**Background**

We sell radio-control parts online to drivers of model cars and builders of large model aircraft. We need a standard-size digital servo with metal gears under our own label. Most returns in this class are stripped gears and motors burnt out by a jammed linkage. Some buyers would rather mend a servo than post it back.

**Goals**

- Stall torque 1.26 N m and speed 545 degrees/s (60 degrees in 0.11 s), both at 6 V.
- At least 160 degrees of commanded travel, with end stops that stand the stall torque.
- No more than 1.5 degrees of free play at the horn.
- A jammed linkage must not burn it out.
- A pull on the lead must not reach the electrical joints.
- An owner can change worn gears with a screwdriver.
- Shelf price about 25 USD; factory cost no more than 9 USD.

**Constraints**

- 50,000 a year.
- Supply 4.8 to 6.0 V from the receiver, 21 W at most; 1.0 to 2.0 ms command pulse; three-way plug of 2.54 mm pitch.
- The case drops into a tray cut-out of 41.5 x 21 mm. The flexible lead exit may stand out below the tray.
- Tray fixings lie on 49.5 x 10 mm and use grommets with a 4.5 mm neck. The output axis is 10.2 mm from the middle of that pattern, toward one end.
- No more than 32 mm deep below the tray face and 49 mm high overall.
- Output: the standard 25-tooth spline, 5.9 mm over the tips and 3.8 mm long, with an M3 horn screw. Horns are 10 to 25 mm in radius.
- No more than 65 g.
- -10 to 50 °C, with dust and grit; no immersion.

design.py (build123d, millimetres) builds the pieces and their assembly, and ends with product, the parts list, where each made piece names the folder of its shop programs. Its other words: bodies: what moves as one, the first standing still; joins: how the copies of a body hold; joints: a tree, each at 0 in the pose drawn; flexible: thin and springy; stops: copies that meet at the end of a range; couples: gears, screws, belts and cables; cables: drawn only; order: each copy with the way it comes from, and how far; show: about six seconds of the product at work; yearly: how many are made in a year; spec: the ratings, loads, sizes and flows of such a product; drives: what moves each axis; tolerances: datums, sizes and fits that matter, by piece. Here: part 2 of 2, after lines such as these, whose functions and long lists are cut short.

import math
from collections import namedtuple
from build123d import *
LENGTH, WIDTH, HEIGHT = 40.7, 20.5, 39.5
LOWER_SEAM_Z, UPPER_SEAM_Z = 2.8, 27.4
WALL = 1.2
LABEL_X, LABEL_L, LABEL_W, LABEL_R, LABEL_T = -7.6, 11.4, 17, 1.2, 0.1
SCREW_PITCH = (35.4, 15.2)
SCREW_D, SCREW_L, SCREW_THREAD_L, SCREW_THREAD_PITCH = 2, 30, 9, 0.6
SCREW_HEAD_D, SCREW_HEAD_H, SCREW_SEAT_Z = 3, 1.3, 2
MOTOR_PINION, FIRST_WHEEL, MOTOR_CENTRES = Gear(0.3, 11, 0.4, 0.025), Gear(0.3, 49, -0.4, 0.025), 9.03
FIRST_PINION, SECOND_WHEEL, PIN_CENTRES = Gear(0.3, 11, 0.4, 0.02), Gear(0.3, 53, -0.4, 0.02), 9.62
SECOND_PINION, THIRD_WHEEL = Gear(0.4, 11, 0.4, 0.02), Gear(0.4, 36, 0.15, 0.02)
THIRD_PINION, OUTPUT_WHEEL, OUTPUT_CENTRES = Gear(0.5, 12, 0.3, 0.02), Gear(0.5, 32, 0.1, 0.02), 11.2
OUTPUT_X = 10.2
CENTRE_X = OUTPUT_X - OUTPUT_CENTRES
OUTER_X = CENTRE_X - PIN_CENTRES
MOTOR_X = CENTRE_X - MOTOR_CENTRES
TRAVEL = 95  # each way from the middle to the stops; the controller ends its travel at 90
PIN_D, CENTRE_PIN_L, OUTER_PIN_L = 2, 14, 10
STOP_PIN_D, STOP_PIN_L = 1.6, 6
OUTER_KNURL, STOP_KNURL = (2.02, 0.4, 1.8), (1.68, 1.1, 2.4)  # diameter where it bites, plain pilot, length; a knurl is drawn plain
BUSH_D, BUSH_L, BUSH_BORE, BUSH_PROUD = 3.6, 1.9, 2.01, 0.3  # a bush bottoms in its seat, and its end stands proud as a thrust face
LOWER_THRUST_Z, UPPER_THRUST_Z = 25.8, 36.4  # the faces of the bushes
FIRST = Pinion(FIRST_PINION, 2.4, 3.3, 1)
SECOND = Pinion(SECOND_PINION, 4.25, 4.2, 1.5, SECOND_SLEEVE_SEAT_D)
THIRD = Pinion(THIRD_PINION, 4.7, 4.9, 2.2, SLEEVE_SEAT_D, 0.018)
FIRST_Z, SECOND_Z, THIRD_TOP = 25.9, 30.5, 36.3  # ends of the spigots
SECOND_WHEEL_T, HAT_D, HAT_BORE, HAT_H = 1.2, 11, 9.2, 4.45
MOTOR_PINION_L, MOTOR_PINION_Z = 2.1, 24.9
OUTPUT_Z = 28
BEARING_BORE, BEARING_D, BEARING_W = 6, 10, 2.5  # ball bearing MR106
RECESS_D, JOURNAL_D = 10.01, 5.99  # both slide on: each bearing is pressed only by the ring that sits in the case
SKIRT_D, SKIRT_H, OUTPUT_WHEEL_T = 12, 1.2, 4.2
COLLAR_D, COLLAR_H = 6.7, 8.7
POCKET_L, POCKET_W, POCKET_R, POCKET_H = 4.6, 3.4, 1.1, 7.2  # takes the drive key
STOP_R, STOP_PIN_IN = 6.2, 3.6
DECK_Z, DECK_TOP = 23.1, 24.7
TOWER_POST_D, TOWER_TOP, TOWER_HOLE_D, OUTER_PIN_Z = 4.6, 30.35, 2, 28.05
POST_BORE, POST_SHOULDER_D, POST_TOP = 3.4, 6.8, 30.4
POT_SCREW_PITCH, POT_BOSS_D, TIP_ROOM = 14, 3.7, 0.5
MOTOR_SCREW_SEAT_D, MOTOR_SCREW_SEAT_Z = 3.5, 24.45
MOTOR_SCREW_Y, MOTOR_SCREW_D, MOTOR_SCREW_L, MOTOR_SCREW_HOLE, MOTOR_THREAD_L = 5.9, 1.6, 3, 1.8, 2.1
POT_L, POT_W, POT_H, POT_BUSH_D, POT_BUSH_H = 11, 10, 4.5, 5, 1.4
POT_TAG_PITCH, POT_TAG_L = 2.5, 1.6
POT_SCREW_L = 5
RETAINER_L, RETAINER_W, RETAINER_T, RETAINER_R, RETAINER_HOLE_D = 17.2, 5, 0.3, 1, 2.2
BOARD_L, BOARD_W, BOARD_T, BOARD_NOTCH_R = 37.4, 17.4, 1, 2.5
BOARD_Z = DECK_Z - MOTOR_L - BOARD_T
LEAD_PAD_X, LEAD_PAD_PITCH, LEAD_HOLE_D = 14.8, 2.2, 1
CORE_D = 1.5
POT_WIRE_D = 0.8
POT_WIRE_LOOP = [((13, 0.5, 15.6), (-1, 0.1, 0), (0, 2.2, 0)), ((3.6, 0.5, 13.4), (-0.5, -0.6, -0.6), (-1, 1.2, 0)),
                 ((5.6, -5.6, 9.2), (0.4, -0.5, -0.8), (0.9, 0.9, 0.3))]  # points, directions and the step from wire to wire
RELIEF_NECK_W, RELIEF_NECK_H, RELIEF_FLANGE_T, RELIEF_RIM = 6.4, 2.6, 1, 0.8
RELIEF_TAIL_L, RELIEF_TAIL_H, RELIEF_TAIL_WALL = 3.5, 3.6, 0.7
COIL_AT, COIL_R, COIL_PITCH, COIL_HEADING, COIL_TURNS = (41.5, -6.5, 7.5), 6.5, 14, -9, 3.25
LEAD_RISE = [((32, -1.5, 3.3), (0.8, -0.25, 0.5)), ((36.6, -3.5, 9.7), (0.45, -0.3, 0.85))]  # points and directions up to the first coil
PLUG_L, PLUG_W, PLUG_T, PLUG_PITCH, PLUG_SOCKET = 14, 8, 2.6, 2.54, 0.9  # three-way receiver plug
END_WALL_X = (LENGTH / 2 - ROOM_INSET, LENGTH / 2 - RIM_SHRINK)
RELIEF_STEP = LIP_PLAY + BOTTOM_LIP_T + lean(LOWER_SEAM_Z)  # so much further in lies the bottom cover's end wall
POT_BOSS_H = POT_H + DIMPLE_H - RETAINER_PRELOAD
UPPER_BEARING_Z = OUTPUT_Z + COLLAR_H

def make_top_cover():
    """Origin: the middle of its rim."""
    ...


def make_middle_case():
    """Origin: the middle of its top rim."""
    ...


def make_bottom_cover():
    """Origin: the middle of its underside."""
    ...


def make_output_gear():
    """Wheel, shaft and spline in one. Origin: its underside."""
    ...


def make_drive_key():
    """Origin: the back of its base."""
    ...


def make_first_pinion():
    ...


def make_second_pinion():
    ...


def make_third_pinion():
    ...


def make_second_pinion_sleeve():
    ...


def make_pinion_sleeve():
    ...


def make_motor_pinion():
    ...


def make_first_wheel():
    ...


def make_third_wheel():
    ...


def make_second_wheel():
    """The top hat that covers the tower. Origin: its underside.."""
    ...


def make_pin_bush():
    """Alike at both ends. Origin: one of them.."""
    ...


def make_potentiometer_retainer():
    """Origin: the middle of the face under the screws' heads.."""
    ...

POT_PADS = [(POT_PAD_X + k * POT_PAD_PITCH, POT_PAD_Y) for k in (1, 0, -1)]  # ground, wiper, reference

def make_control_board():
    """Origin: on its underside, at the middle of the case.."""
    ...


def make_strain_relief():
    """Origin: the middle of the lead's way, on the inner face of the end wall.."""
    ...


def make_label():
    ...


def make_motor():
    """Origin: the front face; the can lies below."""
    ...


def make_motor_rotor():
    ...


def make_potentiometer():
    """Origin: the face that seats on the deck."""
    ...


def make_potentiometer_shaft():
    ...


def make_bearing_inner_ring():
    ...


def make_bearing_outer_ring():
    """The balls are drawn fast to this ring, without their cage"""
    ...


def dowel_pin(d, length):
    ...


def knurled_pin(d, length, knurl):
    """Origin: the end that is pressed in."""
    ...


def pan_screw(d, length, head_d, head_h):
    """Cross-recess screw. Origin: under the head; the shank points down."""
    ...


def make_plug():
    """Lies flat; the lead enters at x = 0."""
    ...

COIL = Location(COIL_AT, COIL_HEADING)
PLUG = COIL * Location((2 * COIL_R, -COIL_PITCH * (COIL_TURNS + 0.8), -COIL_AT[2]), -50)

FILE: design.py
def lead_core(k):
    """Points and directions along one core of the ribbon: 1 ground, 0 supply, -1 signal."""
    way = [((LEAD_PAD_X, k * LEAD_PAD_PITCH, BOARD_Z - CORE_D / 2), (1, 0, 0)),
           ((END_WALL_X[0] - RELIEF_STEP - RELIEF_FLANGE_T, k * CORE_D, LOWER_SEAM_Z), (1, 0, 0)),
           ((END_WALL_X[1] + RELIEF_FLANGE_T + RELIEF_TAIL_L, k * CORE_D, LOWER_SEAM_Z), (1, 0, 0)),
           *[(Vector(point) + Vector(0.2, 1, 0).normalized() * k * CORE_D, direction) for point, direction in LEAD_RISE]]
    rise = COIL_PITCH / (2 * math.pi)
    for angle in range(0, round(360 * COIL_TURNS) + 1, 45):
        t = math.radians(angle)
        tangent = Vector(COIL_R * math.cos(t), -rise, -COIL_R * math.sin(t)).normalized()
        across = Vector(math.sin(t), 0, math.cos(t)).cross(tangent)
        point = Vector(COIL_R * math.sin(t), -rise * t, COIL_R * math.cos(t)) + across * k * CORE_D
        way.append(((COIL * Location(point)).position, tangent.rotate(Axis.Z, COIL_HEADING)))
    way.append(((PLUG * Location((0, k * PLUG_PITCH, PLUG_T / 2))).position, Plane(PLUG).x_dir))
    return [["case", [round(v, 2) for v in point], [round(v, 3) for v in direction]] for point, direction in way]


def pot_wire(k):
    """From a tag of the potentiometer to its pad, in a loop that lets the board lift out: 1 ground, 0 wiper, -1 reference."""
    tag = [OUTPUT_X + POT_L / 2 + POT_TAG_L / 2, k * POT_TAG_PITCH, DECK_Z - POT_H + 1]
    loop = [["case", list(Vector(point) + Vector(across) * k), list(direction)] for point, direction, across in POT_WIRE_LOOP]
    return [["case", tag, [0, 0, -1]], *loop, ["case", [*POT_PADS[1 - k], BOARD_Z + BOARD_T], [0, 0, -1]]]


def datums(centre_z, output_z):
    """The seam is datum A, the centre pin's seat B and the output bearing's seat C."""
    return {"datums": [[(LENGTH - WALL) / 2, 0, 0], [CENTRE_X, 0, centre_z - UPPER_SEAM_Z], [OUTPUT_X, 0, output_z - UPPER_SEAM_Z]]}


if __name__ == "__main__":
    bush, inner_ring, outer_ring = make_pin_bush(), make_bearing_inner_ring(), make_bearing_outer_ring()
    case_screw = pan_screw(SCREW_D, SCREW_L, SCREW_HEAD_D, SCREW_HEAD_H)
    motor_screw = pan_screw(MOTOR_SCREW_D, MOTOR_SCREW_L, 2 * MOTOR_SCREW_D, SCREW_HEAD_H)
    pot_screw = pan_screw(SCREW_D, POT_SCREW_L, SCREW_HEAD_D, SCREW_HEAD_H)
    retainer_z = DECK_Z - POT_BOSS_H - RETAINER_T
    assembly = Compound(children=[
        Location((0, 0, UPPER_SEAM_Z)) * make_middle_case(),  # Middle case-1
        Location((0, 0, UPPER_SEAM_Z)) * make_top_cover(),  # Top cover-1
        Location((0, 0, 0)) * make_bottom_cover(),  # Bottom cover-1
        Location((LABEL_X, 0, HEIGHT)) * make_label(),  # Label-1
        *[place * Location((0, 0, SCREW_SEAT_Z), (180, 0, 0)) * case_screw for place in GridLocations(*SCREW_PITCH, 2, 2)],  # Case screw
        Location((MOTOR_X, 0, DECK_Z)) * make_motor(),  # Motor-1
        Location((MOTOR_X, 0, DECK_Z)) * make_motor_rotor(),  # Motor rotor-1
        *[Location((MOTOR_X, y, MOTOR_SCREW_SEAT_Z)) * motor_screw for y in (MOTOR_SCREW_Y, -MOTOR_SCREW_Y)],  # Motor screw
        Location((MOTOR_X, 0, MOTOR_PINION_Z)) * make_motor_pinion(),  # Motor pinion-1
        Location((CENTRE_X, 0, LOWER_THRUST_Z), (180, 0, 0)) * bush,  # Pin bush-1
        *[Location((x, 0, UPPER_THRUST_Z)) * bush for x in (CENTRE_X, OUTER_X)],  # Pin bush
        Location((CENTRE_X, 0, LOWER_THRUST_Z - BUSH_L)) * dowel_pin(PIN_D, CENTRE_PIN_L),  # Centre pin-1
        Location((OUTER_X, 0, OUTER_PIN_Z)) * knurled_pin(PIN_D, OUTER_PIN_L, OUTER_KNURL),  # Outer pin-1
        Location((CENTRE_X, 0, FIRST_Z)) * make_first_pinion(),  # First pinion-1
        Location((CENTRE_X, 0, FIRST_Z)) * make_first_wheel(),  # First wheel-1
        Location((OUTER_X, 0, SECOND_Z)) * make_second_pinion(),  # Second pinion-1
        Location((OUTER_X, 0, SECOND_Z)) * make_second_pinion_sleeve(),  # Second pinion sleeve-1
        Location((OUTER_X, 0, SECOND_Z + SECOND.wheel_t - HAT_H)) * make_second_wheel(),  # Second wheel-1
        Location((CENTRE_X, 0, THIRD_TOP), (180, 0, 180 / THIRD_PINION.teeth)) * make_third_pinion(),  # Third pinion-1
        Location((CENTRE_X, 0, THIRD_TOP), (180, 0, 0)) * make_pinion_sleeve(),  # Pinion sleeve-1
        Location((CENTRE_X, 0, THIRD_TOP - THIRD.wheel_t), 180 / THIRD_WHEEL.teeth) * make_third_wheel(),  # Third wheel-1
        Location((OUTPUT_X, 0, OUTPUT_Z)) * make_output_gear(),  # Output gear-1
        Location((OUTPUT_X + STOP_R, 0, OUTPUT_Z + SKIRT_H + OUTPUT_WHEEL_T - STOP_PIN_IN)) * knurled_pin(STOP_PIN_D, STOP_PIN_L, STOP_KNURL),  # Stop pin-1
        Location((OUTPUT_X, 0, OUTPUT_Z + POCKET_H), (0, 90, 0)) * make_drive_key(),  # Drive key-1
        *[Location((OUTPUT_X, 0, z)) * inner_ring for z in (OUTPUT_Z, UPPER_BEARING_Z)],  # Bearing inner ring
        *[Location((OUTPUT_X, 0, z)) * outer_ring for z in (OUTPUT_Z, UPPER_BEARING_Z)],  # Bearing outer ring
        Location((OUTPUT_X, 0, DECK_Z)) * make_potentiometer(),  # Potentiometer-1
        Location((OUTPUT_X, 0, DECK_Z)) * make_potentiometer_shaft(),  # Potentiometer shaft-1
        Location((OUTPUT_X, 0, retainer_z)) * make_potentiometer_retainer(),  # Potentiometer retainer-1
        *[Location((OUTPUT_X, side * POT_SCREW_PITCH / 2, retainer_z), (180, 0, 0)) * pot_screw for side in (1, -1)],  # Potentiometer screw
        Location((0, 0, BOARD_Z)) * make_control_board(),  # Control board-1
        Location((END_WALL_X[0], 0, LOWER_SEAM_Z)) * make_strain_relief(),  # Strain relief-1
        PLUG * make_plug(),  # Plug-1
    ])

CASE_PLASTIC, KEY_PLASTIC, SOFT_PLASTIC, FILM = "PBT-GF30", "acetal (POM)", "TPE", "PET"
BRASS, BRONZE, SPRING_STEEL = "brass C360", "phosphor bronze", "stainless spring steel 301"
TEMPERED_STEEL = "alloy steel 42CrMo4"  # bar that is sold hardened and tempered to 30 HRC
MOTOR = "brushed DC motor 17 x 18.5, 6 V, 17700 rpm, stall 0.012 N m at 4 A"
POT = "servo potentiometer 11 x 10, 5k linear, 220 deg, flatted shaft 3"
BEARING = "ball bearing MR106, 6 x 10 x 2.5"
Z_AXIS, ABOVE, BELOW = [0, 0, 1], [0, 0, 1], [0, 0, -1]

product = {
    "name": "Digital servo with metal gears, standard size",
    "yearly": 50000,
    "pieces": {
        "Top cover": {"folder": "top_cover", "material": CASE_PLASTIC, "finish": "black plastic"},
        "Middle case": {"folder": "middle_case", "material": CASE_PLASTIC, "finish": "black plastic"},
        "Bottom cover": {"folder": "bottom_cover", "material": CASE_PLASTIC, "finish": "black plastic"},
        "Label": {"folder": "label", "material": FILM, "finish": "white plastic"},
        "Strain relief": {"folder": "strain_relief", "material": SOFT_PLASTIC, "finish": "black rubber"},
        "Output gear": {"folder": "output_gear", "material": TEMPERED_STEEL, "finish": "steel"},
        "Motor pinion": {"folder": "motor_pinion", "material": BRASS, "finish": "brass"},
        "First wheel": {"folder": "first_wheel", "material": BRASS, "finish": "brass"},
        "Second wheel": {"folder": "second_wheel", "material": BRASS, "finish": "brass"},
        "Third wheel": {"folder": "third_wheel", "material": TEMPERED_STEEL, "finish": "steel"},
        "First pinion": {"folder": "first_pinion", "material": BRONZE, "finish": "bronze"},
        "Second pinion": {"folder": "second_pinion", "material": TEMPERED_STEEL, "finish": "steel"},
        "Third pinion": {"folder": "third_pinion", "material": TEMPERED_STEEL, "finish": "steel"},
        "Second pinion sleeve": {"folder": "second_pinion_sleeve", "material": BRONZE, "finish": "bronze"},
        "Pinion sleeve": {"folder": "pinion_sleeve", "material": BRONZE, "finish": "bronze"},
        "Pin bush": {"folder": "pin_bush", "material": BRASS, "finish": "brass"},
        "Drive key": {"folder": "drive_key", "material": KEY_PLASTIC, "finish": "white plastic"},
        "Potentiometer retainer": {"folder": "potentiometer_retainer", "material": SPRING_STEEL, "finish": "stainless steel", "flexible": True},
        "Control board": {"folder": "control_board", "material": "FR4", "finish": "green plastic"},
        "Motor": {"bought": MOTOR, "material": "steel", "finish": "zinc steel", "grams": 13,
                  "threads": [{"male": False, "d": MOTOR_SCREW_D, "pitch": 0.35, "from": [0, y, 0], "to": [0, y, -MOTOR_THREAD_L]} for y in (MOTOR_SCREW_Y, -MOTOR_SCREW_Y)]},
        "Motor rotor": {"bought": MOTOR, "material": "steel", "finish": "copper", "grams": 5},
        "Potentiometer": {"bought": POT, "material": "PBT-GF30", "finish": "dark grey plastic", "grams": 0.9},
        "Potentiometer shaft": {"bought": POT, "material": "acetal (POM)", "finish": "black plastic", "grams": 0.15},
        "Bearing inner ring": {"bought": BEARING, "material": "bearing steel 100Cr6", "finish": "steel", "grams": 0.2},
        "Bearing outer ring": {"bought": BEARING, "material": "bearing steel 100Cr6", "finish": "steel", "grams": 0.4},
        "Centre pin": {"bought": "hardened dowel pin 2 m6 x 14, steel, ISO 8734, length held to +-0.1", "material": "hardened steel, 60 HRC", "finish": "ground steel", "grams": 0.35},
        "Outer pin": {"bought": "knurled pin 2 x 10, hardened and ground steel, knurled at one end, length held to +-0.1", "material": "hardened steel, 60 HRC", "finish": "ground steel", "grams": 0.25},
        "Stop pin": {"bought": "knurled pin 1.6 x 6, hardened and ground steel, knurled at one end", "material": "hardened steel, 60 HRC", "finish": "ground steel", "grams": 0.1},
        "Case screw": {"bought": "thread-forming screw for plastics 2 x 30, small pan head, cross recess", "material": "steel", "finish": "zinc steel", "grams": 0.7,
                       "threads": [{"male": True, "d": SCREW_D, "pitch": -SCREW_THREAD_PITCH, "from": [0, 0, SCREW_THREAD_L - SCREW_L], "to": [0, 0, -SCREW_L]}]},
        "Potentiometer screw": {"bought": "thread-forming screw for plastics 2 x 5, small pan head, cross recess", "material": "steel", "finish": "zinc steel", "grams": 0.15,
                                "threads": [{"male": True, "d": SCREW_D, "pitch": -SCREW_THREAD_PITCH, "from": [0, 0, 0], "to": [0, 0, -POT_SCREW_L]}]},
        "Motor screw": {"bought": "ISO7045 M1.6x3"},  # set with thread locker, which the joins leave out
        "Plug": {"bought": "servo lead plug, 3-way female, 2.54 mm pitch, 3 A lasting and 5 A for seconds, crimped on 22 AWG ribbon", "material": "PBT", "finish": "black plastic", "grams": 0.5},
    },
    "bodies": {
        "case": ["Middle case-1"],
        "output": ["Output gear-1", "Stop pin-1", "Drive key-1", "Bearing outer ring-1", "Bearing inner ring-2", "Potentiometer shaft-1"],
        "third gear": ["Third pinion-1", "Third wheel-1", "Pinion sleeve-1"],
        "second gear": ["Second pinion-1", "Second wheel-1", "Second pinion sleeve-1"],
        "first gear": ["First pinion-1", "First wheel-1"],
        "rotor": ["Motor rotor-1", "Motor pinion-1"],
    },
    "joins": [
        ["Motor pinion-1", "Motor rotor-1", "press"],
        ["First pinion-1", "First wheel-1", "press"],
        ["Second pinion-1", "Second wheel-1", "press"],
        ["Third pinion-1", "Third wheel-1", "press"],
        ["Second pinion sleeve-1", "Second pinion-1", "press"],
        ["Pinion sleeve-1", "Third pinion-1", "press"],
        ["Stop pin-1", "Output gear-1", "press"],
        ["Drive key-1", "Output gear-1", "press"],
        ["Bearing inner ring-1", "Middle case-1", "press"],
        ["Bearing outer ring-2", "Top cover-1", "press"],
        ["Pin bush-1", "Middle case-1", "press"],
        ["Pin bush-2", "Top cover-1", "press"],
        ["Pin bush-3", "Top cover-1", "press"],
        ["Outer pin-1", "Middle case-1", "press"],
        ["Control board-1", "Motor-1", "solder"],
        ["Label-1", "Top cover-1", "glue"],
    ],
    "joints": [
        {"name": "output", "type": "hinge", "on": "case", "moves": "output", "at": [OUTPUT_X, 0, UPPER_BEARING_Z], "axis": Z_AXIS, "range": [-TRAVEL, TRAVEL]},
        {"name": "third gear", "type": "hinge", "on": "case", "moves": "third gear", "at": [CENTRE_X, 0, THIRD_TOP - THIRD.face], "axis": Z_AXIS},
        {"name": "second gear", "type": "hinge", "on": "case", "moves": "second gear", "at": [OUTER_X, 0, SECOND_Z + SECOND.face], "axis": Z_AXIS},
        {"name": "first gear", "type": "hinge", "on": "case", "moves": "first gear", "at": [CENTRE_X, 0, FIRST_Z + FIRST.face], "axis": Z_AXIS},
        {"name": "rotor", "type": "hinge", "on": "case", "moves": "rotor", "at": [MOTOR_X, 0, DECK_Z], "axis": Z_AXIS},
    ],
    "stops": [{"joint": "output", "at": end, "between": ["Stop pin-1", "Top cover-1"]} for end in (-TRAVEL, TRAVEL)],
    "couples": [
        {"follows": "third gear", "drive": "output", "ratio": -OUTPUT_WHEEL.teeth / THIRD_PINION.teeth, "between": ["Third pinion-1", "Output gear-1"]},
        {"follows": "second gear", "drive": "third gear", "ratio": -THIRD_WHEEL.teeth / SECOND_PINION.teeth, "between": ["Second pinion-1", "Third wheel-1"]},
        {"follows": "first gear", "drive": "second gear", "ratio": -SECOND_WHEEL.teeth / FIRST_PINION.teeth, "between": ["First pinion-1", "Second wheel-1"]},
        {"follows": "rotor", "drive": "first gear", "ratio": -FIRST_WHEEL.teeth / MOTOR_PINION.teeth, "between": ["Motor pinion-1", "First wheel-1"]},
    ],
    "drives": [{"joint": "output", "by": ["Motor-1", "Motor rotor-1"], "rated": 0.42, "peak": 1.26, "speed": 545, "brake": False}],
    # Supply: 4.8 to 6 V, 3.5 A peak, from the receiver through the plug: red core plus, brown core ground. Cutting it stops the servo.
    # 3.3 V, 10 mA, from the board's regulator: the controller and the potentiometer.
    # Motor: its tags are soldered into the board, which carries its suppressor and its bridge. The controller works each of the four switches by itself,
    # with 50 microseconds of dead time, so that it coasts, drives or brakes, and it brakes before it reverses. It reads the shunt in each pulse and holds
    # the current to 3.5 A; after 1 s of full drive without movement it falls back to a third, which is 2 W in the motor.
    # Potentiometer: three wires to the controller's analogue input. Command pulse: orange core, to its timer input.
    "cables": [
        *[{"d": CORE_D, "finish": finish, "through": lead_core(k)} for k, finish in ((1, "#3a2418 plastic"), (0, "#c8182a plastic"), (-1, "#f09a3c plastic"))],
        *[{"d": POT_WIRE_D, "finish": finish, "through": pot_wire(k)} for k, finish in ((1, "black plastic"), (0, "white plastic"), (-1, "red plastic"))],
    ],
    "order": [
        {"put": ["Middle case-1"]},
        {"put": ["Pin bush-1", "Outer pin-1"], "from": ABOVE, "travel": 15},
        {"put": ["Potentiometer-1", "Potentiometer shaft-1"], "from": BELOW, "travel": 35},
        {"put": ["Potentiometer retainer-1"], "from": BELOW, "travel": 25},
        {"put": ["Potentiometer screw-1", "Potentiometer screw-2"], "from": BELOW, "travel": 25},
        {"group": "motor", "steps": [{"put": ["Motor-1", "Motor rotor-1"]}, {"put": ["Motor pinion-1"], "from": ABOVE, "travel": 5}]},
        {"put": ["@motor"], "from": BELOW, "travel": 30},
        {"put": ["Motor screw-1", "Motor screw-2"], "from": ABOVE, "travel": 20},
        # The lead is threaded through its strain relief, glued in it and soldered to the board first, so these three go in as one
        {"put": ["Control board-1"], "from": BELOW, "travel": 10},
        {"put": ["Strain relief-1"], "from": BELOW, "travel": 10},
        {"put": ["Plug-1"], "from": ABOVE, "travel": 50},
        {"put": ["Centre pin-1"], "from": ABOVE, "travel": 20},
        # Once a compound gear is pressed together, the reamer is passed through its bore again
        {"group": "first gear", "steps": [{"put": ["First wheel-1"]}, {"put": ["First pinion-1"], "from": ABOVE, "travel": 5}]},
        {"put": ["@first gear"], "from": ABOVE, "travel": 15},
        {"group": "second gear", "steps": [
            {"put": ["Second wheel-1"]},
            {"put": ["Second pinion-1"], "from": ABOVE, "travel": 5},
            {"put": ["Second pinion sleeve-1"], "from": ABOVE, "travel": 10}]},
        {"put": ["@second gear"], "from": ABOVE, "travel": 15},
        # The lower bearing is pressed on its post by its inner ring
        {"put": ["Bearing inner ring-1", "Bearing outer ring-1"], "from": ABOVE, "travel": 10},
        {"group": "output", "steps": [
            {"put": ["Output gear-1"]},
            {"put": ["Stop pin-1"], "from": ABOVE, "travel": 15},
            {"put": ["Drive key-1"], "from": BELOW, "travel": 10}]},
        # The potentiometer's flats stand in view above the post and are set along the case; the gear then slides over them and the bearing with 5 N
        {"put": ["@output"], "from": ABOVE, "travel": 15},
        {"group": "third gear", "steps": [
            {"put": ["Third wheel-1"]},
            {"put": ["Third pinion-1"], "from": BELOW, "travel": 5},
            {"put": ["Pinion sleeve-1"], "from": BELOW, "travel": 10}]},
        {"put": ["@third gear"], "from": ABOVE, "travel": 20},
        {"group": "top", "steps": [
            {"put": ["Top cover-1"]},
            {"put": ["Pin bush-2", "Pin bush-3"], "from": BELOW, "travel": 15},
            {"put": ["Bearing inner ring-2", "Bearing outer ring-2"], "from": BELOW, "travel": 15}]},
        {"put": ["@top"], "from": ABOVE, "travel": 20},
        {"put": ["Bottom cover-1"], "from": BELOW, "travel": 10},
        {"put": ["Case screw-1", "Case screw-2", "Case screw-3", "Case screw-4"], "from": BELOW, "travel": 35},
        {"put": ["Label-1"], "from": ABOVE, "travel": 10},
    ],
    "show": [{"move": {"output": 60}, "seconds": 1}, {"move": {"output": -60}, "seconds": 1.2}, {"move": {"output": 90}, "seconds": 1.4},
             {"move": {"output": -90}, "seconds": 1.6}, {"move": {"output": 0}, "seconds": 1}],
    "tolerances": {"Middle case": datums(DECK_TOP, POST_TOP - 1), "Top cover": datums(UPPER_THRUST_Z + 1, UPPER_BEARING_Z + 1),
                   "Output gear": {"features": [{"at": [RECESS_D / 2, 0, BEARING_W / 2], "size": [-0.005, 0.005]},
                                                {"at": [JOURNAL_D / 2, 0, COLLAR_H + BEARING_W / 2], "size": [-0.012, 0]}]},
                   "Third pinion": {"features": [{"at": [(THIRD.seat_d + THIRD.press) / 2, 0, THIRD.wheel_t / 2], "size": [-0.005, 0]}]},
                   "Third wheel": {"features": [{"at": [THIRD.seat_d / 2, 0, THIRD.wheel_t / 2], "size": [0, 0.005]}]}},
    "spec": {"grams": 62, "volts": 6, "watts": 21, "celsius": [-10, 50], "loads": [{"joint": "output", "newton_metres": 1.26}]},
}
